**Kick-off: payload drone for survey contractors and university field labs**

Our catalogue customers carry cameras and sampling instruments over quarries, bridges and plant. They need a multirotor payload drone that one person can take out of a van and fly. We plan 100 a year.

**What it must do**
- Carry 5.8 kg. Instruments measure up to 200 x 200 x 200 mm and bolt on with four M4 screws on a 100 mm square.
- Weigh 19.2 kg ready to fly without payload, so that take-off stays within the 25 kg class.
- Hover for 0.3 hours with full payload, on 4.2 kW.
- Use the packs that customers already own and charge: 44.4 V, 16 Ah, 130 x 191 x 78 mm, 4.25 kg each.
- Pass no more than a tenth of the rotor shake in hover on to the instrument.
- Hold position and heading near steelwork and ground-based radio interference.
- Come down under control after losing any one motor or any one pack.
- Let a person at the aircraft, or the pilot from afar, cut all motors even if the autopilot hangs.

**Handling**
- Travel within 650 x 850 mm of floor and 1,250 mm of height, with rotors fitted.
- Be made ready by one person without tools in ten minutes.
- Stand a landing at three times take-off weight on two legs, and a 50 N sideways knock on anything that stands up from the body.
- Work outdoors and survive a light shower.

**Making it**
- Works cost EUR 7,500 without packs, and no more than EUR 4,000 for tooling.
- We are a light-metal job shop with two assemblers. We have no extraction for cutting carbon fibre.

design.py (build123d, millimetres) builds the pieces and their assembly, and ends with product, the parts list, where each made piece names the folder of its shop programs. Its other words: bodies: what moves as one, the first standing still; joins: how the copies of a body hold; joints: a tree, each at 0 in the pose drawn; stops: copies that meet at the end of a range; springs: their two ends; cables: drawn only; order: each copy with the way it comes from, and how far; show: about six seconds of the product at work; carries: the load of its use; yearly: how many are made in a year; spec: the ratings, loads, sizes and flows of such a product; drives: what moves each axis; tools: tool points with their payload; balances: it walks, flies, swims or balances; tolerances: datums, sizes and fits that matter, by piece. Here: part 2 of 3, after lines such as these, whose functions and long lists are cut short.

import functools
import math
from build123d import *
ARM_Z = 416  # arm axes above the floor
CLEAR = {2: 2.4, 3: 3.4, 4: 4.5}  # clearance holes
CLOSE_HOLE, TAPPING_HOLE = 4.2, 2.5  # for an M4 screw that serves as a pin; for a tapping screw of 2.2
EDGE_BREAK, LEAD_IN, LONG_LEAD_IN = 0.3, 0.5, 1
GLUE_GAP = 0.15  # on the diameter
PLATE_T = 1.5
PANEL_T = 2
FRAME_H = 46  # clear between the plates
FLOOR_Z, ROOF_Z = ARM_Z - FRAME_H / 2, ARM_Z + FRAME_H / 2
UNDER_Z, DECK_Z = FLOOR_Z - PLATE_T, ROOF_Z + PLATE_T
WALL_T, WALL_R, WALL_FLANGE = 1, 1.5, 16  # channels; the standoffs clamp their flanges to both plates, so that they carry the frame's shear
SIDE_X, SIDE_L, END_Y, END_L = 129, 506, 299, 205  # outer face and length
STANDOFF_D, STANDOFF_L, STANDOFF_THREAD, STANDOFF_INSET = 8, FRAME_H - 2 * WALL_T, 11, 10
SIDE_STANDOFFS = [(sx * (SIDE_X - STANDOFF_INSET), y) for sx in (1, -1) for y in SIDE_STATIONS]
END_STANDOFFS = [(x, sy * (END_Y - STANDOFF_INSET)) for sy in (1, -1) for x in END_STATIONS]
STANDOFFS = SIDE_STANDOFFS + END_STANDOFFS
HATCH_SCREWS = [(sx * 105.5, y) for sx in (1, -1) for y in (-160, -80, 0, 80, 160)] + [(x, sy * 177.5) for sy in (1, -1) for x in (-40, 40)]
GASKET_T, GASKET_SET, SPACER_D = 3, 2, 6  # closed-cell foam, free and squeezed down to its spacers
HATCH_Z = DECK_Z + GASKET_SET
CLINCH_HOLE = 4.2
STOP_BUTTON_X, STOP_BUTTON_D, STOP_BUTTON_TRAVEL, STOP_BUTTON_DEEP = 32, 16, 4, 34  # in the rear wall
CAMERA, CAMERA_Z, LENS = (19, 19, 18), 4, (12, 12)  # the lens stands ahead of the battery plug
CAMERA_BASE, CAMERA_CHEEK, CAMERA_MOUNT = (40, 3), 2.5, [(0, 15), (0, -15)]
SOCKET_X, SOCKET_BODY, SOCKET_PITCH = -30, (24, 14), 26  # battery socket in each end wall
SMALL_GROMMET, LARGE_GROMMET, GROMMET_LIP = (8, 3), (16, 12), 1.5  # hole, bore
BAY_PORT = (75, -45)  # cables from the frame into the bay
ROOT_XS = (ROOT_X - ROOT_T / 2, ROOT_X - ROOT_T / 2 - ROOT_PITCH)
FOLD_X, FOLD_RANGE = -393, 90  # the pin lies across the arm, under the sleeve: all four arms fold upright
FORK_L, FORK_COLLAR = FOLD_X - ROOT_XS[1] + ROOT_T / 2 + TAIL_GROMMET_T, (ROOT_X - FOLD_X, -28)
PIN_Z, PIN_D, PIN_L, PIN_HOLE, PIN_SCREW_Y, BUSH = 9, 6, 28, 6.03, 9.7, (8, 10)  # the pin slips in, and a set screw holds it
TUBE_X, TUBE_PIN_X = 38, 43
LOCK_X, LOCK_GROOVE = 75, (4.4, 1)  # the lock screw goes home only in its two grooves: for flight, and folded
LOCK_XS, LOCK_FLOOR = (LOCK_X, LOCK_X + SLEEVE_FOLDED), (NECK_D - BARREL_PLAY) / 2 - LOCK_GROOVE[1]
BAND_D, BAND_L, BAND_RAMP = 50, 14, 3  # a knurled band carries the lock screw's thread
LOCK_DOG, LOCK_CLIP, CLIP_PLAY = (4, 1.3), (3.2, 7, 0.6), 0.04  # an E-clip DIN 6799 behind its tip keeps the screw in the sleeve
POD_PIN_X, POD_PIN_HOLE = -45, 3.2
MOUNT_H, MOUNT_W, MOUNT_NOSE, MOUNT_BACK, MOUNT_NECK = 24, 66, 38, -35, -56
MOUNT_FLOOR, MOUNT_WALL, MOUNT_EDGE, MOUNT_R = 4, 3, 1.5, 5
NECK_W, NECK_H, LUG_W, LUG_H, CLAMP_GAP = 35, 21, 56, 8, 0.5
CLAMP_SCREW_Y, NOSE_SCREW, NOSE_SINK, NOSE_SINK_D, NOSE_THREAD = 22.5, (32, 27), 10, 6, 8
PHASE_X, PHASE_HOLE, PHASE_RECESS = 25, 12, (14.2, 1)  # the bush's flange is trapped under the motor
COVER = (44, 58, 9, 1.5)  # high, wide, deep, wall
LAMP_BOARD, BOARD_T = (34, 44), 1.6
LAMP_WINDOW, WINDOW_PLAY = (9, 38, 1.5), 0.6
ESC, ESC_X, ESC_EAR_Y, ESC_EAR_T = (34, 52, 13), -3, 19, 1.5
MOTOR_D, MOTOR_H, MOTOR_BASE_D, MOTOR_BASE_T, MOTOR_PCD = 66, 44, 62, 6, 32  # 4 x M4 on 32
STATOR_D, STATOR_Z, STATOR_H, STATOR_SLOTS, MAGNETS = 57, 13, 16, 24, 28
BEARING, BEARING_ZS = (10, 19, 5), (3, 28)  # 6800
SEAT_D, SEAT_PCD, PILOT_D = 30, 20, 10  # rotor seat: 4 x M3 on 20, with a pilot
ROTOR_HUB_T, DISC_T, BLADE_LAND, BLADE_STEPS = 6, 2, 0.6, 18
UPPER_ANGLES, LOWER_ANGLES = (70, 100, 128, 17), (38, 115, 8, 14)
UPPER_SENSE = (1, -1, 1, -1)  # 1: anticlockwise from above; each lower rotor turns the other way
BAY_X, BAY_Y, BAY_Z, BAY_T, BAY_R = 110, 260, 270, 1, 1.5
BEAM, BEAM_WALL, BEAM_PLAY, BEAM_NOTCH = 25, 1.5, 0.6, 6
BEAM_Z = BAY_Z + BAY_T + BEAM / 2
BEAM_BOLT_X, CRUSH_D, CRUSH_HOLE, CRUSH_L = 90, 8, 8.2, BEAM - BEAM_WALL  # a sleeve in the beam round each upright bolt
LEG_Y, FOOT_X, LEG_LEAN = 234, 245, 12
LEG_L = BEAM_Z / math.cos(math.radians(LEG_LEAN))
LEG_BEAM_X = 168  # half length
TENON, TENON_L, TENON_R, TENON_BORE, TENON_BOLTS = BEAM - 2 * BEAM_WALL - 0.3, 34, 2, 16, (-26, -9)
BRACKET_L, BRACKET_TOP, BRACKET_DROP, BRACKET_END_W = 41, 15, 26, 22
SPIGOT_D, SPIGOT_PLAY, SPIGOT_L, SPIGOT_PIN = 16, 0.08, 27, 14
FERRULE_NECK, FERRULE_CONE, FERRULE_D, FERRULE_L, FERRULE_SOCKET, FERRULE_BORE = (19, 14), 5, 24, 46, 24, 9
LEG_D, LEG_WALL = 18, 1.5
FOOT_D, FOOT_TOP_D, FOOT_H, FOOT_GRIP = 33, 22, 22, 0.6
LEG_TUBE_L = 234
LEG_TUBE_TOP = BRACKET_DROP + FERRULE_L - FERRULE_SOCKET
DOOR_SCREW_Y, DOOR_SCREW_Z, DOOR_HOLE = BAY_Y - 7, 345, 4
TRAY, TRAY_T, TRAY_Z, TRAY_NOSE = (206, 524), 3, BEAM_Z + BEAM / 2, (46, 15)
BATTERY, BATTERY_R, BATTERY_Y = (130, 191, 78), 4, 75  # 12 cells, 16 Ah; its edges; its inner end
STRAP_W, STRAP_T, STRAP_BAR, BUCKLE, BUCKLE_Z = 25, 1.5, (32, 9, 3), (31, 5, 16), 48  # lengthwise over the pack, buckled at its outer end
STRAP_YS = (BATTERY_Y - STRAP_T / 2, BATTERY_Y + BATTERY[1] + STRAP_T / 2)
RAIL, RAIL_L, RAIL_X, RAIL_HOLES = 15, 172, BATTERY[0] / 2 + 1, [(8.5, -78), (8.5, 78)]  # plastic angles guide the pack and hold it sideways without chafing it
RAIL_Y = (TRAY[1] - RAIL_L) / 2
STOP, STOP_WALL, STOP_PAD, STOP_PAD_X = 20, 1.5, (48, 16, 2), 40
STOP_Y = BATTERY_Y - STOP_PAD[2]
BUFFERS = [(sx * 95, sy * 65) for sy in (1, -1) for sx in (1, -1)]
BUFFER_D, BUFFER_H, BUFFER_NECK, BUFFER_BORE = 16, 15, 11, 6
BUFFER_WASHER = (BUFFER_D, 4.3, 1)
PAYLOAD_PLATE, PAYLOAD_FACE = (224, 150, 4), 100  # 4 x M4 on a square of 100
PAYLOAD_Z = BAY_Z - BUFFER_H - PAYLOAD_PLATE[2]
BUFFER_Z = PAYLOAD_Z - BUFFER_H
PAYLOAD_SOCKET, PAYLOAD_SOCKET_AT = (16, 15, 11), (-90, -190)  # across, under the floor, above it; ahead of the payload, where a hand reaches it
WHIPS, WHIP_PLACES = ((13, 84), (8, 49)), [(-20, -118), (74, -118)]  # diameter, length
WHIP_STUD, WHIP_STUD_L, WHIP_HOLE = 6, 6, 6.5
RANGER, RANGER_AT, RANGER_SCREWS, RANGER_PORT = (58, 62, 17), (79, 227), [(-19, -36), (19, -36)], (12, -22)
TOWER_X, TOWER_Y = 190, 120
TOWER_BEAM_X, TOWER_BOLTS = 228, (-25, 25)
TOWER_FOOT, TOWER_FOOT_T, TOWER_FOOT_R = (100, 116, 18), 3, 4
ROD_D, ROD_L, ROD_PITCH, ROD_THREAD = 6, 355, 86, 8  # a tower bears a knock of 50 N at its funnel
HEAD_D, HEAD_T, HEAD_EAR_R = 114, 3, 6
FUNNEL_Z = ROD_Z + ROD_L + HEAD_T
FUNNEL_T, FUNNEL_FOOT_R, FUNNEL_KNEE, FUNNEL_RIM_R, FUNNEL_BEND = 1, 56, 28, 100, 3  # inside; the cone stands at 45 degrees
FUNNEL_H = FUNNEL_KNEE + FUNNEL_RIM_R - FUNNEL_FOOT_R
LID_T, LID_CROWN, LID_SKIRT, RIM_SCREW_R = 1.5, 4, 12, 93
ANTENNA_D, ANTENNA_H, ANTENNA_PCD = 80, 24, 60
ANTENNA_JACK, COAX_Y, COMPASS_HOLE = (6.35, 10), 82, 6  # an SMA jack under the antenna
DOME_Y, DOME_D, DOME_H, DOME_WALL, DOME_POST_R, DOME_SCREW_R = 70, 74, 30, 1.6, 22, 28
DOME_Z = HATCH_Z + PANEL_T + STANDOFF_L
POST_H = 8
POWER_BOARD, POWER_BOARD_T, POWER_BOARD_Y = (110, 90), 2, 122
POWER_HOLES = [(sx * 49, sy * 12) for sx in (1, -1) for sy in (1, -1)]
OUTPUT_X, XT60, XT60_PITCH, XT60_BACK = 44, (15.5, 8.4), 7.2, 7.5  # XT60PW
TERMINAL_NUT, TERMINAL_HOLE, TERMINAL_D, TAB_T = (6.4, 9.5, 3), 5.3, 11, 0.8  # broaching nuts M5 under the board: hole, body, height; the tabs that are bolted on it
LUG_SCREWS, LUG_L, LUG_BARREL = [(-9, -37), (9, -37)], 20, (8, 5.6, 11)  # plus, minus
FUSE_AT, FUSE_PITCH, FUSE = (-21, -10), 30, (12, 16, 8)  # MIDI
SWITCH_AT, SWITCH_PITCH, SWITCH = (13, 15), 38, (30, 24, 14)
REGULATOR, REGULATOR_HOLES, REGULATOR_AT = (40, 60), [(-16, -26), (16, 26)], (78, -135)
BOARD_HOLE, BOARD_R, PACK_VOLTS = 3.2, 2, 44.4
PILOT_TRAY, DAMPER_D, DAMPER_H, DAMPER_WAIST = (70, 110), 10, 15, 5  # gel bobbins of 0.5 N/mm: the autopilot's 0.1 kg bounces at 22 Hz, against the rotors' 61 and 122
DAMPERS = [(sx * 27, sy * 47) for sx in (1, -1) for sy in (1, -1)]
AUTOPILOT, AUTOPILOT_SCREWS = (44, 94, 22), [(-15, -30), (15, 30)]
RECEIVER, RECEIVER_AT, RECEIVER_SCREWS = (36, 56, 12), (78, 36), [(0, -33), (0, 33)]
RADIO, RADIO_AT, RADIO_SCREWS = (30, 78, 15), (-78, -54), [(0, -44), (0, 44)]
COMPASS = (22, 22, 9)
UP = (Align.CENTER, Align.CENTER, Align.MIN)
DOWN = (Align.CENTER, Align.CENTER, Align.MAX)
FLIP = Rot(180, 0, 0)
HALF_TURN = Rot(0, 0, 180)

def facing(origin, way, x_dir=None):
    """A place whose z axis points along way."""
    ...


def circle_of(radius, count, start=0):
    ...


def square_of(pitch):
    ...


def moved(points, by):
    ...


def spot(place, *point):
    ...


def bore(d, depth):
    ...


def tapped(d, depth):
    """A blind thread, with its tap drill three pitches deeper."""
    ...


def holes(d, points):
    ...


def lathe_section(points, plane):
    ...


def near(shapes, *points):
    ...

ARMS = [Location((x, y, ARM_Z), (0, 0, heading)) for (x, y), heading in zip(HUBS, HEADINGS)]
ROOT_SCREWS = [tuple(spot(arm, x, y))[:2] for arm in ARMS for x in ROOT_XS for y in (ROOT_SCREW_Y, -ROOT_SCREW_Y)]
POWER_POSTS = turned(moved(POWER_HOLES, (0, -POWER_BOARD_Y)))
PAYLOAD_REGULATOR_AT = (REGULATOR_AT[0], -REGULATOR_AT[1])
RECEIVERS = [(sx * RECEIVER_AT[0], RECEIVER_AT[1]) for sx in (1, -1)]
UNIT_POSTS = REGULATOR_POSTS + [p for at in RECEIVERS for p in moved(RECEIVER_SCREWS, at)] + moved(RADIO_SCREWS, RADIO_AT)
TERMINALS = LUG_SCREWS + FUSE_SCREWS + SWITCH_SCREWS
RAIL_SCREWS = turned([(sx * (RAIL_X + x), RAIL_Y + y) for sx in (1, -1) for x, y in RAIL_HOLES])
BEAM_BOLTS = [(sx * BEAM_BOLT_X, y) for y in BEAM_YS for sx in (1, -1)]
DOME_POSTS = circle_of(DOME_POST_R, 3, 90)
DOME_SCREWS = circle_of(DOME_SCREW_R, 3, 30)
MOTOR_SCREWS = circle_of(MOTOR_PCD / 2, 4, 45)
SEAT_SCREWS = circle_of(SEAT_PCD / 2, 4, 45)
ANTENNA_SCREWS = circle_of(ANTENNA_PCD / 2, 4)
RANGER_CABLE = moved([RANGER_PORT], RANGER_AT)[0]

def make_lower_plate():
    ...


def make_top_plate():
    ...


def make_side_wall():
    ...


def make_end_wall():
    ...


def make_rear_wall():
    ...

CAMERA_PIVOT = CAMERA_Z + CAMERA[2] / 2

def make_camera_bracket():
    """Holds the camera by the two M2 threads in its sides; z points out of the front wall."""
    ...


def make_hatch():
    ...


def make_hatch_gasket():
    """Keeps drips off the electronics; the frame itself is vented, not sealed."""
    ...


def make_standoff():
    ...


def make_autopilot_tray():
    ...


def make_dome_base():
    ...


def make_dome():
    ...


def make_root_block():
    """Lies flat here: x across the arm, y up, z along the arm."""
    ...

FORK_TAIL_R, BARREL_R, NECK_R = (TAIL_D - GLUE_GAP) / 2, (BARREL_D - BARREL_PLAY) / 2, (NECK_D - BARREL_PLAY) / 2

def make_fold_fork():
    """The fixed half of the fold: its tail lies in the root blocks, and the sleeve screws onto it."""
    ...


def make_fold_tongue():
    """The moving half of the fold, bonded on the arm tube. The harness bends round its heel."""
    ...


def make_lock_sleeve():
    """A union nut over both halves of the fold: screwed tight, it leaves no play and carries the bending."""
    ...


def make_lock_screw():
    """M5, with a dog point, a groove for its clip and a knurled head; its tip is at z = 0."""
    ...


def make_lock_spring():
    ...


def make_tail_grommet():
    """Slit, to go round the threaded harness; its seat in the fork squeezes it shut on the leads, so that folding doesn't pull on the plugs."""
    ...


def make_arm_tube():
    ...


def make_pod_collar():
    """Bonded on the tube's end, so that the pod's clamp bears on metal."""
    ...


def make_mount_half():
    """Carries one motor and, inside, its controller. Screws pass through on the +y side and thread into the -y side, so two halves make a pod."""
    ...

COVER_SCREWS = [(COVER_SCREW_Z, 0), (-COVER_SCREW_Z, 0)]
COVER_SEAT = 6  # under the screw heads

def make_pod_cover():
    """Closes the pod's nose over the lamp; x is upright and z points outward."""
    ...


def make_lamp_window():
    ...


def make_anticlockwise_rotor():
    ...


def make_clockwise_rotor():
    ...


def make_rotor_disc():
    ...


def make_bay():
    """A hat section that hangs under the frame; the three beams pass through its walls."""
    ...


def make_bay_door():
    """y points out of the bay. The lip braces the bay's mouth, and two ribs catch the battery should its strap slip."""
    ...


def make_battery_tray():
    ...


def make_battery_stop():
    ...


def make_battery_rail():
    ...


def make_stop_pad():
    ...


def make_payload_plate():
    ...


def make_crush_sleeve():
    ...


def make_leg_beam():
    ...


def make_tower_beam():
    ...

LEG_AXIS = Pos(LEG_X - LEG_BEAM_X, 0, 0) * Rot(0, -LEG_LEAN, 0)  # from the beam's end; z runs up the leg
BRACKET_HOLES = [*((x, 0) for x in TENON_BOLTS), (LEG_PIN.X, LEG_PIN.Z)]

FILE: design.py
def bracket_profile():
    end = [spot(LEG_AXIS, s * BRACKET_END_W / 2, 0, -BRACKET_DROP) for s in (-1, 1)]
    with BuildSketch(Plane.XZ) as profile:
        Polygon((0, BRACKET_TOP), (0, -BRACKET_TOP), *((p.X, p.Z) for p in end), (BRACKET_L, BRACKET_TOP - 8), (BRACKET_L, BRACKET_TOP), align=None)
        fillet(profile.vertices().filter_by(lambda v: v.X > BRACKET_L - 1), 3)
    return profile.sketch


def tenon_section():
    with BuildSketch(Plane.YZ) as section:
        RectangleRounded(TENON, TENON, TENON_R)
    return section.sketch


def make_leg_bracket():
    """Plugs into the beam's end and takes the leg's spigot."""
    with BuildPart() as bracket:
        extrude(bracket_profile(), amount=BEAM / 2, both=True)
        extrude(tenon_section(), amount=-TENON_L)
        chamfer(bracket.edges().group_by(Axis.X)[0], LONG_LEAD_IN)
        with Locations(facing((-TENON_L, 0, 0), (-1, 0, 0))):
            bore(TENON_BORE, TENON_L)
        with Locations(LEG_AXIS * Pos(0, 0, -BRACKET_DROP) * FLIP):
            bore(SPIGOT_D, SPIGOT_L + 2)
            Cone(SPIGOT_D / 2, SPIGOT_D / 2 + LEAD_IN, LEAD_IN, align=DOWN, mode=Mode.SUBTRACT)
        with Locations(*[facing((x, BEAM / 2, z), (0, 1, 0)) for x, z in BRACKET_HOLES]):
            bore(CLEAR[4], BEAM)
    return bracket.part


def make_leg_ferrule():
    c, spigot, neck, outer, socket = LEAD_IN, (SPIGOT_D - SPIGOT_PLAY) / 2, FERRULE_NECK[0] / 2, FERRULE_D / 2, (LEG_D + GLUE_GAP) / 2
    with BuildPart() as ferrule:
        revolve(lathe_section([(FERRULE_BORE / 2, SPIGOT_L), (spigot - LONG_LEAD_IN, SPIGOT_L), (spigot, SPIGOT_L - LONG_LEAD_IN), (spigot, 0), (neck, 0), (neck, -FERRULE_NECK[1]),
                               (outer, -FERRULE_NECK[1] - FERRULE_CONE), (outer, LONG_LEAD_IN - FERRULE_L), (outer - LONG_LEAD_IN, -FERRULE_L), (socket + c, -FERRULE_L),
                               (socket, c - FERRULE_L), (socket, FERRULE_SOCKET - FERRULE_L), (FERRULE_BORE / 2, FERRULE_SOCKET - FERRULE_L)], Plane.XZ), Axis.Z)
        with Locations(facing((0, SPIGOT_D / 2, SPIGOT_PIN), (0, 1, 0))):
            bore(CLOSE_HOLE, SPIGOT_D)
    return ferrule.part


def make_leg_tube():
    with BuildPart() as tube:
        with BuildSketch():
            Circle(LEG_D / 2)
            Circle(LEG_D / 2 - LEG_WALL, mode=Mode.SUBTRACT)
        extrude(amount=LEG_TUBE_L)
    return tube.part


SOLE = Plane((0, 0, 0), z_dir=(math.sin(math.radians(LEG_LEAN)), 0, math.cos(math.radians(LEG_LEAN))))


def make_foot():
    """z runs up the leg; the sole is slanted, so that it lies flat."""
    seat, socket = LEG_L - LEG_TUBE_TOP - LEG_TUBE_L, (LEG_D - FOOT_GRIP) / 2
    with BuildPart() as foot:
        with BuildSketch(Plane.XZ) as section:
            Polygon((0, -6), (FOOT_D / 2 + 0.4, -6), (FOOT_D / 2, 6), (FOOT_TOP_D / 2 + 0.5, 14), (FOOT_TOP_D / 2, FOOT_H), (socket + LEAD_IN, FOOT_H), (socket, FOOT_H - 1),
                    (socket, seat), (0, seat), align=None)
            fillet(near(section.vertices(), (FOOT_D / 2, 6), (FOOT_TOP_D / 2, 14)), 4)
        revolve(axis=Axis.Z)
        split(bisect_by=SOLE)
    return foot.part


# ================================================================ towers
TOWER_FOOT_WINDOW, TOWER_FOOT_WINDOWS, TOWER_FOOT_CORNER = (40, 18), [(0, 31), (0, -31)], 5


def make_tower_foot():
    long, wide, high = TOWER_FOOT
    t = TOWER_FOOT_T
    with BuildPart() as foot:
        with BuildSketch(Plane.YZ) as section:
            Polygon((0, 0), (wide / 2, 0), (wide / 2, high), (wide / 2 - t, high), (wide / 2 - t, t), (0, t), align=None)
            fillet(near(section.vertices(), (wide / 2, 0)), TOWER_FOOT_R + t)
            fillet(near(section.vertices(), (wide / 2 - t, t)), TOWER_FOOT_R)
            mirror(about=Plane.YZ)
        extrude(amount=long / 2, both=True)
        fillet(foot.edges().filter_by(Axis.Y).group_by(Axis.Z)[-1], TOWER_FOOT_CORNER)
        with BuildSketch():
            with Locations(*square_of(ROD_PITCH)):
                Circle(CLEAR[3] / 2)
            with Locations(*[(x, 0) for x in TOWER_BOLTS]):
                Circle(CLEAR[4] / 2)
            with Locations(*TOWER_FOOT_WINDOWS):
                SlotOverall(*TOWER_FOOT_WINDOW)
        extrude(amount=t, mode=Mode.SUBTRACT)
    return foot.part


def make_tower_rod():
    with BuildPart() as rod:
        Cylinder(ROD_D / 2, ROD_L, align=UP)
        with Locations(Pos(0, 0, ROD_L), FLIP):
            tapped(3, ROD_THREAD)
    return rod.part


def make_tower_head():
    with BuildPart() as head:
        with BuildSketch() as plan:
            Circle(HEAD_D / 2)
            with Locations(*square_of(ROD_PITCH)):
                Circle(HEAD_EAR_R)
            with PolarLocations(ROD_PITCH / math.sqrt(2) - HEAD_EAR_R, 4, 45):
                Rectangle(2 * HEAD_EAR_R, 2 * HEAD_EAR_R)
            holes(CLEAR[3], square_of(ROD_PITCH) + ANTENNA_SCREWS)
            holes(44, [(0, 0)])
        extrude(amount=HEAD_T)
    return head.part


RIM_SEATS = [Rot(0, 0, a) * facing((RIM_SCREW_R, 0, FUNNEL_H - FUNNEL_RIM_R + RIM_SCREW_R), (1, 0, -1)) for a in (0, 90, 180, 270)]  # on the cone's inside
FUNNEL_CENTRE_HOLE = 10


def make_funnel():
    """Screens the antenna from everything near or below the horizon."""
    t, slant = FUNNEL_T, FUNNEL_T / math.sqrt(2)
    inside = [(FUNNEL_FOOT_R, FUNNEL_KNEE), (FUNNEL_FOOT_R, t)]
    outside = [(FUNNEL_FOOT_R + t, 0), (FUNNEL_FOOT_R + t, FUNNEL_KNEE + t - 2 * slant)]
    with BuildPart() as funnel:
        with BuildSketch(Plane.XZ) as section:
            Polygon((FUNNEL_CENTRE_HOLE / 2, 0), *outside, (FUNNEL_RIM_R + slant, FUNNEL_H - slant), (FUNNEL_RIM_R, FUNNEL_H), *inside, (FUNNEL_CENTRE_HOLE / 2, t), align=None)
            fillet(near(section.vertices(), outside[0], inside[0]), FUNNEL_BEND + t)
            fillet(near(section.vertices(), outside[1], inside[1]), FUNNEL_BEND)
        revolve(axis=Axis.Z)
        with Locations(*[(x, y, t) for x, y in ANTENNA_SCREWS]):
            bore(CLEAR[3], t)
        with Locations(*[seat * Pos(0, 0, 2 * t) for seat in RIM_SEATS]):
            bore(TAPPING_HOLE, 3 * t)
    return funnel.part


def make_funnel_lid():
    """A crowned radome whose skirt lies in the cone."""
    rim, under = FUNNEL_RIM_R, FUNNEL_H + 0.3
    with BuildPart() as lid:
        with BuildSketch(Plane.XZ):
            with BuildLine():
                edge = Polyline((rim - 3, under), (rim - LID_SKIRT - 2, FUNNEL_H - LID_SKIRT + 1), (rim - LID_SKIRT - 1, FUNNEL_H - LID_SKIRT - 1), (rim - 0.5, FUNNEL_H - 0.5),
                                (rim - 0.5, under), (rim + 1.5, under), (rim + 1.5, under + LID_T))
                TangentArc((0, under + LID_T + LID_CROWN), edge @ 1, tangent=(1, 0))
                TangentArc((0, under + LID_CROWN), edge @ 0, tangent=(1, 0))
                Line((0, under + LID_CROWN), (0, under + LID_T + LID_CROWN))
            make_face()
        revolve(axis=Axis.Z)
        with Locations(*[seat * Pos(0, 0, -0.5) for seat in RIM_SEATS]):
            Cylinder(3, 7, align=DOWN)
        with Locations(*[seat * Pos(0, 0, 0.5) for seat in RIM_SEATS]):
            bore(1.8, 7)
    return lid.part


# ================================================================ boards
def bare_board(size, thickness, screws):
    with BuildPart() as board:
        with BuildSketch():
            RectangleRounded(*size, BOARD_R)
            holes(BOARD_HOLE, screws)
        extrude(amount=thickness)
    return board.part


def make_power_board():
    with BuildPart() as board:
        add(bare_board(POWER_BOARD, POWER_BOARD_T, POWER_HOLES))
        with Locations(*[(sx * OUTPUT_X + s * XT60_PITCH / 2, sy * (POWER_BOARD[1] / 2 - XT60_BACK), POWER_BOARD_T) for sx, sy in square_of(2) for s in (1, -1)]):
            bore(2.7, POWER_BOARD_T)
        with Locations(*[(x, y, POWER_BOARD_T) for x, y in TERMINALS]):
            bore(TERMINAL_NUT[0], POWER_BOARD_T)
    return board.part


def make_avionics_regulator():
    return bare_board(REGULATOR, BOARD_T, REGULATOR_HOLES)


def make_payload_regulator():
    return bare_board(REGULATOR, BOARD_T, REGULATOR_HOLES)


def make_link_regulator():
    return bare_board(REGULATOR, BOARD_T, REGULATOR_HOLES)


def make_lamp_board():
    return bare_board(LAMP_BOARD, BOARD_T, COVER_SCREWS)


# ================================================================ bought: the outrunner motor
def make_motor_base():
    with BuildPart() as base:
        with BuildSketch():
            Circle(MOTOR_BASE_D / 2)
            with PolarLocations(PHASE_X - 1, 4):
                SlotOverall(18, 8, rotation=90, mode=Mode.SUBTRACT)
            holes(4, MOTOR_SCREWS)
        extrude(amount=MOTOR_BASE_T)
        Cylinder(12, BEARING_ZS[1] + BEARING[2], align=UP)  # bearing tube
        with Locations((0, 0, BEARING_ZS[1] + BEARING[2]), (0, 0, BEARING_ZS[0] + BEARING[2])):
            bore(BEARING[1], BEARING[2])
        with Locations((0, 0, BEARING_ZS[0])):
            bore(BEARING[1], BEARING_ZS[0])
        Cylinder(BEARING[1] / 2 - 1, MOTOR_H, align=UP, mode=Mode.SUBTRACT)
    return base.part


def make_motor_stator():
    with BuildPart() as stator:
        with BuildSketch(Plane.XY.offset(STATOR_Z)):
            Circle(STATOR_D / 2)
            Circle(12, mode=Mode.SUBTRACT)
            with PolarLocations(STATOR_D / 2 - 4, STATOR_SLOTS, 180 / STATOR_SLOTS):
                Rectangle(10, 0.8, mode=Mode.SUBTRACT)
        extrude(amount=STATOR_H)
        with Locations((0, 0, STATOR_Z + STATOR_H / 2)):
            with PolarLocations(STATOR_D / 2 - 5, STATOR_SLOTS):
                Box(7, 4.2, STATOR_H + 7)  # coils
    return stator.part


def make_motor_bearing():
    with BuildPart() as bearing:
        Cylinder(BEARING[1] / 2, BEARING[2], align=UP)
        Cylinder(BEARING[0] / 2, BEARING[2], align=UP, mode=Mode.SUBTRACT)
        for z in (0, BEARING[2] - 0.3):
            with BuildSketch(Plane.XY.offset(z)):
                Circle(BEARING[1] / 2 - 1.2)
                Circle(BEARING[0] / 2 + 1.2, mode=Mode.SUBTRACT)
            extrude(amount=0.3, mode=Mode.SUBTRACT)  # shields
    return bearing.part


BELL_Z = 35


def make_motor_magnets():
    with BuildPart() as ring:
        with BuildSketch(Plane.XY.offset(MOTOR_BASE_T + 1)):
            Circle(MOTOR_D / 2)
            Circle(MOTOR_D / 2 - 1.8, mode=Mode.SUBTRACT)
        extrude(amount=BELL_Z - MOTOR_BASE_T - 1)
        with Locations((0, 0, STATOR_Z + STATOR_H / 2)):
            with PolarLocations(STATOR_D / 2 + 0.3 + 1.5, MAGNETS):
                Box(3, 5, STATOR_H)
    return ring.part


def make_motor_bell():
    shaft, outer = BEARING[0] / 2 - 0.03, MOTOR_D / 2
    with BuildPart() as bell:
        revolve(lathe_section([(0, 1), (6.5, 1), (6.5, BEARING_ZS[0] - 0.1), (shaft, BEARING_ZS[0] - 0.1), (shaft, BEARING_ZS[1] + BEARING[2] + 0.1), (6.5, BEARING_ZS[1] + BEARING[2] + 0.1),
                               (6.5, BELL_Z), (SEAT_D / 2, BELL_Z), (SEAT_D / 2, MOTOR_H - 4), (outer - 2, BELL_Z + 3), (outer - 2, BELL_Z), (outer, BELL_Z), (outer, BELL_Z + 3),
                               (outer - 3, MOTOR_H - 3.5), (SEAT_D / 2, MOTOR_H - 1.5), (SEAT_D / 2, MOTOR_H), (shaft, MOTOR_H), (shaft, MOTOR_H + 4.5), (shaft - 0.5, MOTOR_H + 5),
                               (0, MOTOR_H + 5)], Plane.XZ), Axis.Z)
        with BuildSketch(Plane.XY.offset(BELL_Z)):
            with PolarLocations(22.5, 6):
                RectangleRounded(10, 15, 3)  # the spokes pump air over the coils
        extrude(amount=MOTOR_H, mode=Mode.SUBTRACT)
        with Locations(*[(x, y, MOTOR_H) for x, y in SEAT_SCREWS]):
            bore(3, 7.5)
    return bell.part


# ================================================================ bought: electrics
def case(size, screws=(), radius=3):
    """A cased unit that stands on z = 0, tapped M3 from below."""
    with BuildPart() as unit:
        with BuildSketch():
            RectangleRounded(*size[:2], radius)
        extrude(amount=size[2])
        chamfer(unit.edges().group_by(Axis.Z)[-1], 1)
        for x, y in screws:
            with Locations(Pos(x, y) * FLIP):
                bore(3, 6)
    return unit.part


def make_speed_controller():
    with BuildPart() as controller:
        add(case(ESC))
        with Locations(*[(0, s * ESC_EAR_Y, ESC[2]) for s in (1, -1)]):
            bore(7, ESC[2] - ESC_EAR_T)
            bore(CLEAR[3], ESC[2])
    return controller.part


def eared_case(size, screws):
    with BuildPart() as unit:
        add(case(size))
        with BuildSketch():
            SlotCenterToCenter(math.dist(*screws), 9, rotation=90)
            holes(CLEAR[3], screws)
        extrude(amount=BOARD_T)
    return unit.part


def bolt_down(size, pitch):
    """A body between two tabs for M5."""
    with BuildPart() as unit:
        Box(*size, align=UP)
        with BuildSketch():
            RectangleRounded(TERMINAL_D, pitch + TERMINAL_D, 3)
            holes(TERMINAL_HOLE, [(0, s * pitch / 2) for s in (1, -1)])
        extrude(amount=TAB_T)
    return unit.part


def make_main_fuse():
    return bolt_down(FUSE, FUSE_PITCH)


def make_drive_switch():
    return bolt_down(SWITCH, SWITCH_PITCH)


def make_cable_lug():
    """Its barrel points along -y."""
    outer, inner, long = LUG_BARREL
    with BuildPart() as lug:
        with BuildSketch():
            Circle(TERMINAL_D / 2)
            Rectangle(outer, LUG_L - long + 1, align=(Align.CENTER, Align.MAX))
            holes(TERMINAL_HOLE, [(0, 0)])
        extrude(amount=TAB_T)
        with BuildSketch(Plane.XZ.offset(LUG_L)):
            with Locations((0, outer / 2)):
                Circle(outer / 2)
                Circle(inner / 2, mode=Mode.SUBTRACT)
        extrude(amount=-long)
    return lug.part


def make_battery():
    with BuildPart() as pack:
        Box(*BATTERY, align=UP)
        fillet(pack.edges(), BATTERY_R)
    return pack.part


def make_battery_strap():
    """Two halves that stay on the tray, each by a sewn loop that passes a slot and takes a bar under it; they buckle at the pack's outer end. The tray's top is z = 0."""
    with BuildPart() as strap:
        with BuildSketch(Plane.YZ):
            with Locations((sum(STRAP_YS) / 2, 0)):
                RectangleRounded(BATTERY[1] + 2 * STRAP_T, 2 * (BATTERY[2] + STRAP_T), BATTERY_R + STRAP_T)
                RectangleRounded(BATTERY[1], 2 * BATTERY[2], BATTERY_R, mode=Mode.SUBTRACT)
        extrude(amount=STRAP_W / 2, both=True)
        split(bisect_by=Plane.XY.offset(-TRAY_T))
        with Locations(*[(0, y, -TRAY_T) for y in STRAP_YS]):
            Box(STRAP_W, 2 * STRAP_T, TRAY_T, align=UP)
            Box(*STRAP_BAR, align=DOWN)
        with Locations((0, STRAP_YS[1] + (BUCKLE[1] - STRAP_T) / 2, BUCKLE_Z)):
            Box(*BUCKLE)
    return strap.part


PLUG_NOSE, PLUG_L, PLUG_GRIP, SOCKET_PROUD, SOCKET_DEEP = (20, 10, 12), 28, 0.04, 4, 20


def make_battery_socket():
    with BuildPart() as socket:
        with BuildSketch(Plane.XY.offset(-SOCKET_DEEP)):
            RectangleRounded(*SOCKET_BODY, 2)
        extrude(amount=SOCKET_DEEP + SOCKET_PROUD)
        with BuildSketch():
            RectangleRounded(SOCKET_BODY[0] + 4, SOCKET_PITCH + 8, 4)
            holes(3, [(0, s * SOCKET_PITCH / 2) for s in (1, -1)])
        extrude(amount=-4)
        extrude(keyed(*PLUG_NOSE[:2], Plane.XY.offset(SOCKET_PROUD)), amount=-PLUG_NOSE[2], mode=Mode.SUBTRACT)
    return socket.part


def keyed(wide, high, plane):
    """A plug's section: two corners are cut, so that it fits one way."""
    with BuildSketch(plane) as section:
        Rectangle(wide, high)
        chamfer(section.vertices().group_by(Axis.X)[0], high / 3)
    return section.sketch


def make_battery_plug():
    with BuildPart() as plug:
        add(case((SOCKET_BODY[0] + 2, SOCKET_BODY[1] + 1, PLUG_L)))
        extrude(keyed(PLUG_NOSE[0] + PLUG_GRIP, PLUG_NOSE[1] + PLUG_GRIP, Plane.XY), amount=0.5 - PLUG_NOSE[2])
    return plug.part


XT60_NOSE, XT60_PLUG_L = (13, 6, 7.5), 16


def make_motor_socket():
    """z points out of the mouth, from the board's edge; y is up from the board."""
    with BuildPart() as socket:
        Box(*XT60, XT60_BACK + 2, align=DOWN)
        extrude(keyed(*XT60_NOSE[:2], Plane.XY), amount=XT60_NOSE[2])
    return socket.part


def make_motor_plug():
    with BuildPart() as plug:
        extrude(keyed(XT60[0], XT60[1] - 0.2, Plane.XY), amount=XT60_PLUG_L)
        extrude(keyed(XT60_NOSE[0] - PLUG_GRIP, XT60_NOSE[1] - PLUG_GRIP, Plane.XY), amount=XT60_NOSE[2] + 0.5, mode=Mode.SUBTRACT)
    return plug.part


def make_autopilot():
    with BuildPart() as autopilot:
        add(case((*AUTOPILOT[:2], 14), AUTOPILOT_SCREWS))
        add(case((38, 38, AUTOPILOT[2])))  # the sensor cube
    return autopilot.part


def make_satellite_receiver():
    return eared_case(RECEIVER, RECEIVER_SCREWS)


def make_compass():
    return case(COMPASS)


def make_satellite_antenna():
    with BuildPart() as antenna:
        Cylinder(ANTENNA_D / 2, ANTENNA_H, align=UP)
        fillet(antenna.edges().sort_by(Axis.Z)[-1], 9)
        Cylinder(ANTENNA_JACK[0] / 2, ANTENNA_JACK[1], align=DOWN)
        with Locations(*[Pos(x, y) * FLIP for x, y in ANTENNA_SCREWS]):
            bore(3, 6)
    return antenna.part


def make_radio():
    return eared_case(RADIO, RADIO_SCREWS)


def whip(d, length):
    with BuildPart() as aerial:
        Cylinder(d / 2, length, align=DOWN)
        fillet(aerial.edges().sort_by(Axis.Z)[0], d / 4)
        Cylinder(WHIP_STUD / 2, WHIP_STUD_L, align=UP)
    return aerial.part


def make_long_whip():
    return whip(*WHIPS[0])


def make_short_whip():
    return whip(*WHIPS[1])


RANGER_BOSS, RANGER_EAR = 3, 5


def make_range_finder():
    """Hangs by two ears, and looks along z."""
    with BuildPart() as finder:
        with Locations((0, 0, RANGER_BOSS)):
            add(case(RANGER))
        Cylinder(12, RANGER_BOSS + RANGER[2] + 9, align=UP)
        Cylinder(12, RANGER_BOSS, align=UP, mode=Mode.SUBTRACT)
        with Locations((0, 0, RANGER_BOSS + RANGER[2] + 9)):
            bore(19, 2)
        with BuildSketch():
            with Locations(*[(x, -y - 4) for x, y in RANGER_SCREWS]):
                SlotCenterToCenter(8, 9, rotation=90)
            holes(CLEAR[3], [(x, -y) for x, y in RANGER_SCREWS])
        extrude(amount=RANGER_EAR)
        with Locations(*[(x, 6 - RANGER[1] / 2) for x, _ in RANGER_SCREWS]):
            Cylinder(3.5, RANGER_BOSS, align=UP)  # rests
    return finder.part


def make_camera():
    with BuildPart() as camera:
        Box(*CAMERA)
        with Locations((0, 0, CAMERA[2] / 2)):
            Cylinder(LENS[0] / 2, LENS[1], align=UP)
        with Locations((0, 0, CAMERA[2] / 2 + LENS[1])):
            bore(9, 1)
        with Locations(*[facing((s * CAMERA[0] / 2, 0, 0), (s, 0, 0)) for s in (1, -1)]):
            bore(2, 4.5)
    return camera.part


def make_stop_button():
    """Its collar stands on the panel, z = 0."""
    with BuildPart() as body:
        Cylinder(10, 5, align=UP)
        fillet(body.edges().sort_by(Axis.Z)[-1], 1.2)
        Cylinder(STOP_BUTTON_D / 2, 9.5, align=DOWN)
        with Locations((0, 0, 5)):
            bore(13.4, STOP_BUTTON_TRAVEL + 1)
    return body.part


def make_stop_button_head():
    with BuildPart() as head:
        with Locations((0, 0, 13)):
            Cylinder(15, 14, align=UP)
            fillet(head.edges().sort_by(Axis.Z)[-1], 7)
            fillet(head.edges().sort_by(Axis.Z)[0], 1.5)
            Cylinder(6.55, 13 - STOP_BUTTON_TRAVEL, align=DOWN)
    return head.part


def make_stop_button_nut():
    with BuildPart() as nut:
        with BuildSketch(Plane.XY.offset(-2)):
            Circle(10)
            holes(2, circle_of(10, 12))
            holes(STOP_BUTTON_D, [(0, 0)])
        extrude(amount=-4)
    return nut.part


STOP_TABS = [(sx * 4.4, sy * 6.7) for sx, sy in square_of(2)]


def make_stop_button_contacts():
    with BuildPart() as contacts:
        with BuildSketch(Plane.XY.offset(-9.5)):
            RectangleRounded(20, 20, 2)
        extrude(amount=-6)
        with Locations((0, 0, -15.5)):
            with GridLocations(8.8, 0, 2, 1):
                Box(8.5, 17.8, 12.5, align=DOWN)
        with Locations(*[(x, y, -STOP_BUTTON_DEEP) for x, y in STOP_TABS]):
            Box(2.8, 0.5, 6, align=UP)
    return contacts.part


def panel_unit(head_d, head_h, deep):
    """Stands in a hole of 12.2, with its head on z = 0."""
    with BuildPart() as unit:
        Cylinder(head_d / 2, head_h, align=UP)
        chamfer(unit.edges().sort_by(Axis.Z)[-1], 0.6)
        Cylinder(6, 10, align=DOWN)
        Cylinder(5, deep, align=DOWN)
    return unit.part


def make_arming_button():
    with BuildPart() as button:
        add(panel_unit(14, 1.5, 18))
        Cylinder(4.5, 2, align=UP)
    return button.part


def make_payload_socket():
    with BuildPart() as socket:
        add(panel_unit(*PAYLOAD_SOCKET))
        with Locations((0, 0, PAYLOAD_SOCKET[1])):
            bore(10, 7)
    return socket.part


def hexagon_nut(flats, thread, height):
    with BuildPart() as nut:
        with BuildSketch():
            RegularPolygon(flats / 2, 6, major_radius=False)
            Circle(thread / 2, mode=Mode.SUBTRACT)
        extrude(amount=height)
    return nut.part


# ================================================================ bought: standard parts
def ring(outer, inner, height):
    with BuildPart() as part:
        Cylinder(outer / 2, height, align=UP)
        Cylinder(inner / 2, height, align=UP, mode=Mode.SUBTRACT)
    return part.part


def grommet(size, panel):
    """The panel's outer face lies on z = 0."""
    hole, inner = size
    with BuildPart() as part:
        with Locations((0, 0, GROMMET_LIP / 2), (0, 0, -panel - GROMMET_LIP / 2)):
            Cylinder(hole / 2 + GROMMET_LIP, GROMMET_LIP)
        fillet(part.edges().filter_by(GeomType.CIRCLE), 0.5)
        Cylinder(hole / 2, panel, align=DOWN)
        Cylinder(inner / 2, 4 * (panel + GROMMET_LIP), mode=Mode.SUBTRACT)
    return part.part


def make_phase_bush():
    with BuildPart() as bush:
        Cylinder(PHASE_HOLE / 2 - 0.05, MOUNT_FLOOR, align=DOWN)
        Cylinder(PHASE_RECESS[0] / 2 - 0.1, PHASE_RECESS[1], align=DOWN)
        Cylinder(PHASE_HOLE / 2 - 1.5, 3 * MOUNT_FLOOR, mode=Mode.SUBTRACT)
    return bush.part


def make_damper():
    with BuildPart() as damper:
        Cylinder(DAMPER_D / 2, DAMPER_H, align=UP)
        with Locations((0, 0, DAMPER_H / 2)):
            Torus(DAMPER_WAIST / 2 + 3.5, 3.5, mode=Mode.SUBTRACT)
        with Locations(Pos(0, 0, DAMPER_H), FLIP):
            bore(3, 5)
    return damper.part


def make_buffer():
    with BuildPart() as buffer:
        Cylinder(BUFFER_D / 2, BUFFER_H, align=DOWN)
        Cylinder(BUFFER_NECK / 2, PAYLOAD_PLATE[2], align=UP)
        Cylinder(BUFFER_BORE / 2, 3 * BUFFER_H, mode=Mode.SUBTRACT)
    return buffer.part


def make_fuse_nut():
    """Its knurled shank points down, into the board."""
    hole, body, high = TERMINAL_NUT
    with BuildPart() as nut:
        Cylinder(body / 2, high, align=UP)
        Cylinder(hole / 2 + 0.02, 1.5, align=DOWN)
        Cylinder(2.5, 4 * high, mode=Mode.SUBTRACT)
    return nut.part


def key_socket(flats, depth, z):
    with BuildSketch(Plane.XY.offset(z)) as hexagon:
        RegularPolygon(flats / 2, 6, major_radius=False)
    return extrude(hexagon.sketch, amount=-depth, mode=Mode.PRIVATE)


@functools.cache
def standard(name):
    """Screws, nuts and pins by their standard's name."""
    kind, size = name.split()
    d, length = (*map(float, size.lstrip("M").split("x")), 0)[:2]
    r, tip = d / 2, 0.12 * d
    shank = [(0, -length), (r - tip, -length), (r, tip - length)]
    heads = {"ISO7380": ([(r, 0), (0.95 * d, 0), (0.95 * d, 0.08 * d), (0.86 * d, 0.22 * d), (0.65 * d, 0.42 * d), (0.39 * d, 0.55 * d), (0, 0.55 * d)], 0.5 * d + 0.5),
             "ISO4762": ([(r, 0), (0.75 * d + 0.5, 0), (0.75 * d + 0.5, 0.9 * d), (0.65 * d + 0.5, d), (0, d)], 0.5 * d + 1),
             "ISO10642": ([(r, -0.62 * d), (1.12 * d, 0), (0, 0)], 0.5 * d + 0.5),
             "ISO4026": ([(r, 0), (0, 0)], 0.5 * d),
             "TAPPING": ([(r, 0), (0.95 * d, 0), (0.95 * d, 0.48 * d), (0.63 * d, 0.83 * d), (0, 0.83 * d)], 0.6 * d)}
    with BuildPart() as part:
        if kind in heads:
            head, key = heads[kind]
            revolve(lathe_section(shank + head, Plane.XZ), Axis.Z)
            add(key_socket(key, 0.38 * d, head[-1][1]), mode=Mode.SUBTRACT)
        elif kind == "ISO10511":
            with BuildSketch():
                RegularPolygon(0.75 * d + 0.5, 6, major_radius=False)
            extrude(amount=0.8 * d)
            Cylinder(0.8 * d, d + 1, align=UP)
            Cylinder(r, d + 1, align=UP, mode=Mode.SUBTRACT)
        elif kind == "ISO2338":
            Cylinder(r, length, align=UP)
            chamfer(part.edges().filter_by(GeomType.CIRCLE), 0.1 * d)
        elif kind == "DIN6799":
            add(ring(LOCK_CLIP[1], d, LOCK_CLIP[2]))
            Box(2 * d, 0.84 * d, 2 * d, align=(Align.MAX, Align.CENTER, Align.CENTER), mode=Mode.SUBTRACT)
        elif kind == "CLINCH":
            revolve(lathe_section([(r, -0.9), (CLINCH_HOLE / 2, -0.9), (CLINCH_HOLE / 2, 0), (3.15, 0), (3.15, 1.5), (r, 1.5)], Plane.XZ), Axis.Z)
        elif kind == "INSERT":
            revolve(lathe_section([(r, -length), (r + 0.5, -length), (r + 0.5, 0), (r, 0)], Plane.XZ), Axis.Z)
    return part.part


def make_thumb_screw():
    with BuildPart() as screw:
        revolve(lathe_section([(0, -6), (1.2, -6), (1.5, -5.7), (1.5, 0), (3, 0), (3, 5), (6, 5), (6, 7.5), (0, 7.5)], Plane.XZ), Axis.Z)
    return screw.part


# ================================================================ where things stand
def on(z, points, turn=Location()):
    return [Pos(x, y, z) * turn for x, y in points]


def within(places, *local):
    return [place * one for place in places for one in local]


FOLDS = within(ARMS, Pos(FOLD_X, 0, 0))
PINS = within(FOLDS, facing((0, 0, PIN_Z), (0, 1, 0)))
LOCKS = within(FOLDS, Pos(LOCK_X, 0, -LOCK_FLOOR) * FLIP)
HALVES = within(ARMS, Location(), FLIP)  # upper, lower
MOTORS = within(HALVES, Pos(0, 0, MOUNT_H))
BLADE_ANGLES = [a for pair in zip(UPPER_ANGLES, LOWER_ANGLES) for a in pair]
SENSES = [s * level for s in UPPER_SENSE for level in (1, -1)]
BELLS = [Pos(motor.position) * Rot(0, 0, angle) * (FLIP if k % 2 else Location()) for k, (motor, angle) in enumerate(zip(MOTORS, BLADE_ANGLES))]
ROTORS = [bell * (Pos(0, 0, MOTOR_H + ROTOR_HUB_T) * FLIP if k % 2 else Pos(0, 0, MOTOR_H)) for k, bell in enumerate(BELLS)]
CONTROLLERS = within(HALVES, Pos(ESC_X, 0, MOUNT_H - MOUNT_FLOOR) * FLIP)
NOSES = within(ARMS, facing((MOUNT_NOSE, 0, 0), (1, 0, 0), (0, 0, 1)))

ENDS = [Location(), HALF_TURN]  # rear, front
END_WALLS = within(ENDS, facing((0, END_Y, ARM_Z), (0, 1, 0), (-1, 0, 0)))
SIDE_WALLS = [facing((s * SIDE_X, 0, ARM_Z), (s, 0, 0), (0, 1, 0)) for s in (1, -1)]
STOP_BUTTON, CAMERA_PLACE = END_WALLS[0] * Pos(STOP_BUTTON_X, 0, 0), END_WALLS[1] * Pos(0, 0, CAMERA_PIVOT)
DOORS = within(ENDS, Pos(0, BAY_Y, BAY_Z))
DOOR_SEATS = within(ENDS, *[facing((s * BAY_X, DOOR_SCREW_Y, DOOR_SCREW_Z), (s, 0, 0)) for s in (1, -1)])
BRACKETS = [Pos(sx * LEG_BEAM_X, sy * LEG_Y, BEAM_Z) * Rot(0, 0, 90 - 90 * sx) for sx, sy in square_of(2)]
LEGS = within(BRACKETS, LEG_AXIS)
LEG_BOLTS = within(BRACKETS, *[facing((x, 0, z), (0, 1, 0)) for x, z in BRACKET_HOLES])
TOWER_FEET = on(TRAY_Z, [(TOWER_X, TOWER_Y), (-TOWER_X, TOWER_Y)])
FUNNELS = within(TOWER_FEET, Pos(0, 0, FUNNEL_Z - TRAY_Z))
RODS = within(TOWER_FEET, *on(TOWER_FOOT_T, square_of(ROD_PITCH)))
TOWER_BOLT_PLACES = within(TOWER_FEET, *on(0, [(x, 0) for x in TOWER_BOLTS]))
BOARD_Z, TRAY_TOP = FLOOR_Z + POST_H, TRAY_Z + TRAY_T
POWER_BOARDS = within(ENDS[::-1], Location((0, POWER_BOARD_Y, BOARD_Z), (0, 0, 180)))  # front: upper motors; rear: lower motors
OUTPUTS = within(POWER_BOARDS, *[facing((sx * OUTPUT_X, sy * POWER_BOARD[1] / 2, POWER_BOARD_T + XT60[1] / 2), (0, sy, 0), (-sy, 0, 0)) for sx, sy in square_of(2)])
REGULATORS = within(ENDS, Pos(*REGULATOR_AT, BOARD_Z))
PAYLOAD_REGULATOR, LINK_REGULATOR = within(ENDS, Pos(*PAYLOAD_REGULATOR_AT, BOARD_Z) * HALF_TURN)
RAILS = within(ENDS, Pos(RAIL_X, RAIL_Y, TRAY_TOP), Pos(-RAIL_X, RAIL_Y, TRAY_TOP) * HALF_TURN)
POSTS = POWER_POSTS + UNIT_POSTS
PILOT_Z = FLOOR_Z + DAMPER_H + PANEL_T
DOME = Pos(0, DOME_Y, DOME_Z)

STANDARD = {"Root screw": "ISO7380 M4x10", "Root pin": "ISO4026 M4x6", "Fold pin": f"ISO2338 {PIN_D}x{PIN_L}", "Tube pin": "ISO4026 M4x5", "Pin screw": "ISO4026 M3x3",
            "Lock clip": f"DIN6799 {LOCK_CLIP[0]}", "Wall screw": "ISO7380 M4x10", "Hatch nut": "CLINCH M3", "Rail screw": "ISO7380 M3x10", "Rail nut": "ISO10511 M3",
            "Camera screw": "ISO4762 M2x6", "Bracket screw": "ISO7380 M3x6", "Bracket nut": "CLINCH M3",
            "Clamp screw": "ISO4762 M4x16", "Nose screw": "ISO4762 M3x20", "Pod pin": "ISO7380 M3x8", "Motor screw": "ISO10642 M4x10", "Controller screw": "ISO7380 M3x5",
            "Cover screw": "ISO7380 M3x10", "Rotor screw": "ISO7380 M3x14", "Deck screw": "ISO7380 M4x10", "Bay screw": "ISO7380 M4x12", "Hatch screw": "ISO7380 M3x8",
            "Belly nut": "CLINCH M3", "Fuse screw": "ISO7380 M5x6", "Floor screw": "ISO7380 M3x5", "Board screw": "ISO7380 M3x5", "Autopilot screw": "ISO7380 M3x6", "Socket screw": "ISO7380 M3x5",
            "Dome post screw": "ISO7380 M4x10", "Dome screw": "TAPPING 2.2x6.5", "Beam bolt": "ISO7380 M4x35", "Beam nut": "ISO10511 M4", "Leg bolt": "ISO7380 M4x30",
            "Tray screw": "ISO7380 M4x10", "Buffer bolt": "ISO4762 M4x45", "Belly screw": "ISO7380 M3x8", "Door insert": "INSERT M3x4",
            "Tower bolt": "ISO7380 M4x35", "Tower nut": "ISO10511 M4", "Rod screw": "ISO7380 M3x8", "Antenna screw": "ISO7380 M3x8", "Rim screw": "TAPPING 2.2x6.5"}


def copies(part, places):
    part = standard(STANDARD[part]) if isinstance(part, str) else part
    return [place * part for place in places]


if __name__ == "__main__":
    assembly = Compound(children=[
        Pos(0, 0, UNDER_Z) * make_lower_plate(),  # Lower plate-1
        Pos(0, 0, ROOF_Z) * make_top_plate(),  # Top plate-1
        *copies(make_side_wall(), SIDE_WALLS),  # Side wall
        END_WALLS[1] * make_end_wall(),  # End wall-1
        END_WALLS[0] * make_rear_wall(),  # Rear wall-1
        *copies(make_standoff(), on(FLOOR_Z + WALL_T, STANDOFFS) + within([DOME], *on(-STANDOFF_L, DOME_POSTS))),  # Standoff
        *copies("Deck screw", on(DECK_Z, STANDOFFS + ROOT_SCREWS)),  # Deck screw
        *copies("Root screw", on(UNDER_Z, ROOT_SCREWS, FLIP)),  # Root screw
        *copies("Bay screw", on(UNDER_Z - BAY_T, SIDE_STANDOFFS, FLIP)),  # Bay screw
        *copies("Wall screw", on(UNDER_Z, END_STANDOFFS, FLIP)),  # Wall screw
        *copies("Hatch nut", on(ROOF_Z, HATCH_SCREWS, FLIP)),  # Hatch nut
        Pos(0, 0, DECK_Z) * make_hatch_gasket(),  # Hatch gasket-1
        *copies(ring(SPACER_D, 3.2, GASKET_SET), on(DECK_Z, HATCH_SCREWS)),  # Hatch spacer
        Pos(0, 0, HATCH_Z) * make_hatch(),  # Hatch-1
        *copies("Hatch screw", on(HATCH_Z + PANEL_T, HATCH_SCREWS)),  # Hatch screw
        DOME * make_dome_base(),  # Dome base-1
        DOME * Pos(0, 0, PANEL_T) * make_compass(),  # Compass-1
        DOME * Pos(0, 0, PANEL_T) * make_dome(),  # Dome-1
        *copies("Dome post screw", within([DOME], *on(PANEL_T, DOME_POSTS), *on(-STANDOFF_L - PANEL_T, DOME_POSTS, FLIP))),  # Dome post screw
        *copies("Dome screw", within([DOME], *on(0, DOME_SCREWS, FLIP))),  # Dome screw
        Pos(0, DOME_Y, HATCH_Z + PANEL_T) * grommet(SMALL_GROMMET, PANEL_T),  # Small grommet-1
        *copies(grommet(SMALL_GROMMET, WALL_T), [*within(SIDE_WALLS, Pos(COAX_Y, 0, 0)), END_WALLS[1]]),  # Wall grommet
        Pos(*BAY_PORT, FLOOR_Z) * grommet(LARGE_GROMMET, PLATE_T),  # Large grommet-1
        Pos(*RANGER_CABLE, BAY_Z + BAY_T) * grommet(SMALL_GROMMET, BAY_T),  # Belly grommet-1

        *copies(make_root_block(), within(ARMS, *[Location(Plane.YZ.offset(x)) for x in ROOT_XS])),  # Root block
        *copies("Root pin", within(ARMS, *[Pos(x, 0, FRAME_H / 2 - 0.5) for x in ROOT_XS])),  # Root pin
        *copies(make_fold_fork(), FOLDS),  # Fold fork
        *copies(make_fold_tongue(), FOLDS),  # Fold tongue
        *copies(make_tail_grommet(), within(FOLDS, Location(Plane.YZ.offset(-FORK_L)))),  # Tail grommet
        *copies(ring(BUSH[0], PIN_D, BUSH[1]), within(PINS, Pos(0, 0, -BUSH[1] / 2))),  # Fold bush
        *copies("Fold pin", within(PINS, Pos(0, 0, -PIN_L / 2))),  # Fold pin
        *copies("Pin screw", within(FOLDS, Pos(0, PIN_SCREW_Y, PIN_Z + PIN_D / 2 + 3))),  # Pin screw
        *copies(make_lock_sleeve(), FOLDS),  # Lock sleeve
        *copies(make_lock_screw(), LOCKS),  # Lock screw
        *copies("Lock clip", within(LOCKS, Pos(0, 0, LOCK_DOG[1]))),  # Lock clip
        *copies(make_lock_spring(), within(FOLDS, Pos(LOCK_X, 0, -BAND_D / 2) * FLIP)),  # Lock spring
        *copies(make_arm_tube(), within(FOLDS, Pos(TUBE_X, 0, 0))),  # Arm tube
        *copies("Tube pin", within(FOLDS, Pos(TUBE_PIN_X, 0, BARREL_R - 0.4))),  # Tube pin
        *copies(make_pod_collar(), ARMS),  # Pod collar
        *copies(make_mount_half(), HALVES),  # Mount half
        *copies("Clamp screw", within(HALVES, Pos(POD_PIN_X, CLAMP_SCREW_Y, LUG_H))),  # Clamp screw
        *copies("Nose screw", within(HALVES, Pos(*NOSE_SCREW, MOUNT_H - NOSE_SINK))),  # Nose screw
        *copies("Pod pin", within(HALVES, Pos(POD_PIN_X, 0, NECK_H))),  # Pod pin
        *copies(ring(7, 3.2, CLAMP_GAP), within(ARMS, *on(-CLAMP_GAP / 2, [NOSE_SCREW, (NOSE_SCREW[0], -NOSE_SCREW[1])]))),  # Nose washer
        *copies(make_phase_bush(), within(HALVES, Pos(PHASE_X, 0, MOUNT_H))),  # Phase bush
        *copies(make_speed_controller(), CONTROLLERS),  # Speed controller
        *copies("Controller screw", within(CONTROLLERS, *on(ESC_EAR_T, [(0, ESC_EAR_Y), (0, -ESC_EAR_Y)]))),  # Controller screw
        *copies(make_lamp_board(), NOSES),  # Lamp board
        *copies(make_pod_cover(), NOSES),  # Pod cover
        *copies(make_lamp_window(), within(NOSES, Pos(0, 0, COVER[2] - LAMP_WINDOW[2]))),  # Lamp window
        *copies("Cover screw", within(NOSES, *on(COVER_SEAT, COVER_SCREWS))),  # Cover screw
        *copies(make_motor_base(), MOTORS),  # Motor base
        *copies(make_motor_stator(), MOTORS),  # Motor stator
        *copies(make_motor_bearing(), within(MOTORS, *[Pos(0, 0, z) for z in BEARING_ZS])),  # Motor bearing
        *copies(make_motor_magnets(), BELLS),  # Motor magnets
        *copies(make_motor_bell(), BELLS),  # Motor bell
        *copies("Motor screw", within(MOTORS, *on(-MOUNT_FLOOR, MOTOR_SCREWS, FLIP))),  # Motor screw
        *copies(make_anticlockwise_rotor(), [place for place, sense in zip(ROTORS, SENSES) if sense > 0]),  # Anticlockwise rotor
        *copies(make_clockwise_rotor(), [place for place, sense in zip(ROTORS, SENSES) if sense < 0]),  # Clockwise rotor
        *copies(make_rotor_disc(), within(BELLS, Pos(0, 0, MOTOR_H + ROTOR_HUB_T))),  # Rotor disc
        *copies("Rotor screw", within(BELLS, *on(MOTOR_H + ROTOR_HUB_T + DISC_T, SEAT_SCREWS))),  # Rotor screw

        *copies(ring(6, 3, POST_H), on(FLOOR_Z, POSTS)),  # Board post
        *copies("Floor screw", on(UNDER_Z, POSTS + DAMPERS, FLIP)),  # Floor screw
        *copies(make_power_board(), POWER_BOARDS),  # Power board
        *copies(make_fuse_nut(), within(POWER_BOARDS, *on(0, TERMINALS, FLIP))),  # Fuse nut
        *copies(make_main_fuse(), within(POWER_BOARDS, Pos(*FUSE_AT, POWER_BOARD_T))),  # Main fuse
        *copies(make_drive_switch(), within(POWER_BOARDS, Pos(*SWITCH_AT, POWER_BOARD_T))),  # Drive switch
        *copies(make_cable_lug(), within(POWER_BOARDS, *on(POWER_BOARD_T, LUG_SCREWS))),  # Cable lug
        *copies("Fuse screw", within(POWER_BOARDS, *on(POWER_BOARD_T + TAB_T, TERMINALS))),  # Fuse screw
        *copies(make_motor_socket(), OUTPUTS),  # Motor socket
        *copies(make_motor_plug(), OUTPUTS),  # Motor plug
        *copies(make_avionics_regulator(), REGULATORS),  # Avionics regulator
        PAYLOAD_REGULATOR * make_payload_regulator(),  # Payload regulator-1
        LINK_REGULATOR * make_link_regulator(),  # Link regulator-1
        *copies("Board screw", on(BOARD_Z + POWER_BOARD_T, POWER_POSTS) + on(BOARD_Z + BOARD_T, UNIT_POSTS)),  # Board screw
        *copies(make_damper(), on(FLOOR_Z, DAMPERS)),  # Damper
        Pos(0, 0, PILOT_Z - PANEL_T) * make_autopilot_tray(),  # Autopilot tray-1
        Pos(0, 0, PILOT_Z) * make_autopilot(),  # Autopilot-1
        *copies("Autopilot screw", on(PILOT_Z, DAMPERS) + on(PILOT_Z - PANEL_T, AUTOPILOT_SCREWS, FLIP)),  # Autopilot screw
        *copies(make_satellite_receiver(), on(BOARD_Z, RECEIVERS)),  # Satellite receiver
        Pos(*RADIO_AT, BOARD_Z) * make_radio(),  # Radio-1
        *copies(make_battery_socket(), within(END_WALLS, Pos(SOCKET_X, 0, -WALL_T))),  # Battery socket
        *copies("Socket screw", within(END_WALLS, *on(0, [(SOCKET_X, s * SOCKET_PITCH / 2) for s in (1, -1)]))),  # Socket screw
        *copies(make_battery_plug(), within(END_WALLS, Pos(SOCKET_X, 0, SOCKET_PROUD - WALL_T))),  # Battery plug
        END_WALLS[0] * make_arming_button(),  # Arming button-1
        STOP_BUTTON * make_stop_button(),  # Stop button-1
        STOP_BUTTON * make_stop_button_head(),  # Stop button head-1
        STOP_BUTTON * Pos(0, 0, 2 - WALL_T) * make_stop_button_nut(),  # Stop button nut-1
        STOP_BUTTON * make_stop_button_contacts(),  # Stop button contacts-1
        END_WALLS[1] * make_camera_bracket(),  # Camera bracket-1
        *copies("Bracket nut", within(END_WALLS[1:], *on(-WALL_T, CAMERA_MOUNT, FLIP))),  # Bracket nut
        *copies("Bracket screw", within(END_WALLS[1:], *on(CAMERA_BASE[1], CAMERA_MOUNT))),  # Bracket screw
        CAMERA_PLACE * make_camera(),  # Camera-1
        *copies("Camera screw", within([CAMERA_PLACE], *[facing((s * (CAMERA[0] / 2 + CAMERA_CHEEK), 0, 0), (s, 0, 0)) for s in (1, -1)])),  # Camera screw
        Pos(*PAYLOAD_SOCKET_AT, BAY_Z) * FLIP * make_payload_socket(),  # Payload socket-1
        *copies(hexagon_nut(14, 12, 3), [END_WALLS[0] * Pos(0, 0, -WALL_T) * FLIP, Pos(*PAYLOAD_SOCKET_AT, BAY_Z + BAY_T)]),  # Panel nut

        Location() * make_bay(),  # Bay-1
        *copies(make_leg_beam(), on(BEAM_Z, [(0, LEG_Y), (0, -LEG_Y)])),  # Leg beam
        Pos(0, TOWER_Y, BEAM_Z) * make_tower_beam(),  # Tower beam-1
        *copies(make_crush_sleeve(), on(TRAY_Z - CRUSH_L, BEAM_BOLTS) + within(TOWER_BOLT_PLACES, Pos(0, 0, -CRUSH_L))),  # Crush sleeve
        Pos(0, 0, TRAY_Z) * make_battery_tray(),  # Battery tray-1
        *copies("Beam bolt", on(BAY_Z, BEAM_BOLTS, FLIP)),  # Beam bolt
        *copies("Beam nut", on(TRAY_TOP, BEAM_BOLTS)),  # Beam nut
        *copies(ring(8, 4, BEAM), on(BAY_Z + BAY_T, BUFFERS)),  # Tray post
        *copies(make_battery_stop(), within(ENDS, Location((0, STOP_Y, TRAY_TOP), (0, 0, 180)))),  # Battery stop
        *copies(make_stop_pad(), within(ENDS, *[facing((s * STOP_PAD_X, STOP_Y, TRAY_TOP + STOP / 2), (0, 1, 0), (1, 0, 0)) for s in (1, -1)])),  # Stop pad
        *copies(make_battery_rail(), RAILS),  # Battery rail
        *copies("Rail screw", on(TRAY_TOP + STOP_WALL, RAIL_SCREWS)),  # Rail screw
        *copies("Rail nut", on(TRAY_Z, RAIL_SCREWS, FLIP)),  # Rail nut
        *copies("Tray screw", on(TRAY_TOP + STOP_WALL, BUFFERS)),  # Tray screw
        *copies(make_buffer(), on(PAYLOAD_Z, BUFFERS)),  # Buffer
        Pos(0, 0, PAYLOAD_Z) * make_payload_plate(),  # Payload plate-1
        *copies(ring(BUFFER_D, BUFFER_BORE, BUFFER_H), on(BAY_Z - BUFFER_H, BUFFERS)),  # Buffer ring
        *copies(ring(BUFFER_BORE, BUFFER_WASHER[1], BAY_Z - BUFFER_Z), on(BUFFER_Z, BUFFERS)),  # Buffer sleeve
        *copies(ring(*BUFFER_WASHER), on(BUFFER_Z, BUFFERS, FLIP)),  # Buffer washer
        *copies("Buffer bolt", on(BUFFER_Z - BUFFER_WASHER[2], BUFFERS, FLIP)),  # Buffer bolt
        Pos(*WHIP_PLACES[0], BAY_Z) * make_long_whip(),  # Long whip-1
        Pos(*WHIP_PLACES[1], BAY_Z) * make_short_whip(),  # Short whip-1
        *copies(hexagon_nut(10, WHIP_STUD, 3), on(BAY_Z + BAY_T, WHIP_PLACES)),  # Whip nut
        Pos(*RANGER_AT, BAY_Z) * FLIP * make_range_finder(),  # Range finder-1
        *copies("Belly nut", on(BAY_Z + BAY_T, moved(RANGER_SCREWS, RANGER_AT))),  # Belly nut
        *copies("Belly screw", on(BAY_Z - RANGER_EAR, moved(RANGER_SCREWS, RANGER_AT), FLIP)),  # Belly screw
        *copies(make_battery(), within(ENDS, Pos(0, BATTERY_Y + BATTERY[1] / 2, TRAY_TOP))),  # Battery
        *copies(make_battery_strap(), within(ENDS, Pos(0, 0, TRAY_TOP))),  # Battery strap
        *copies(make_bay_door(), DOORS),  # Bay door
        *copies("Door insert", within(DOOR_SEATS, Pos(0, 0, -BAY_T))),  # Door insert
        *copies(make_thumb_screw(), DOOR_SEATS),  # Door screw

        *copies(make_leg_bracket(), BRACKETS),  # Leg bracket
        *copies(make_leg_ferrule(), within(LEGS, Pos(0, 0, -BRACKET_DROP))),  # Leg ferrule
        *copies(make_leg_tube(), within(LEGS, Pos(0, 0, -LEG_TUBE_TOP - LEG_TUBE_L))),  # Leg tube
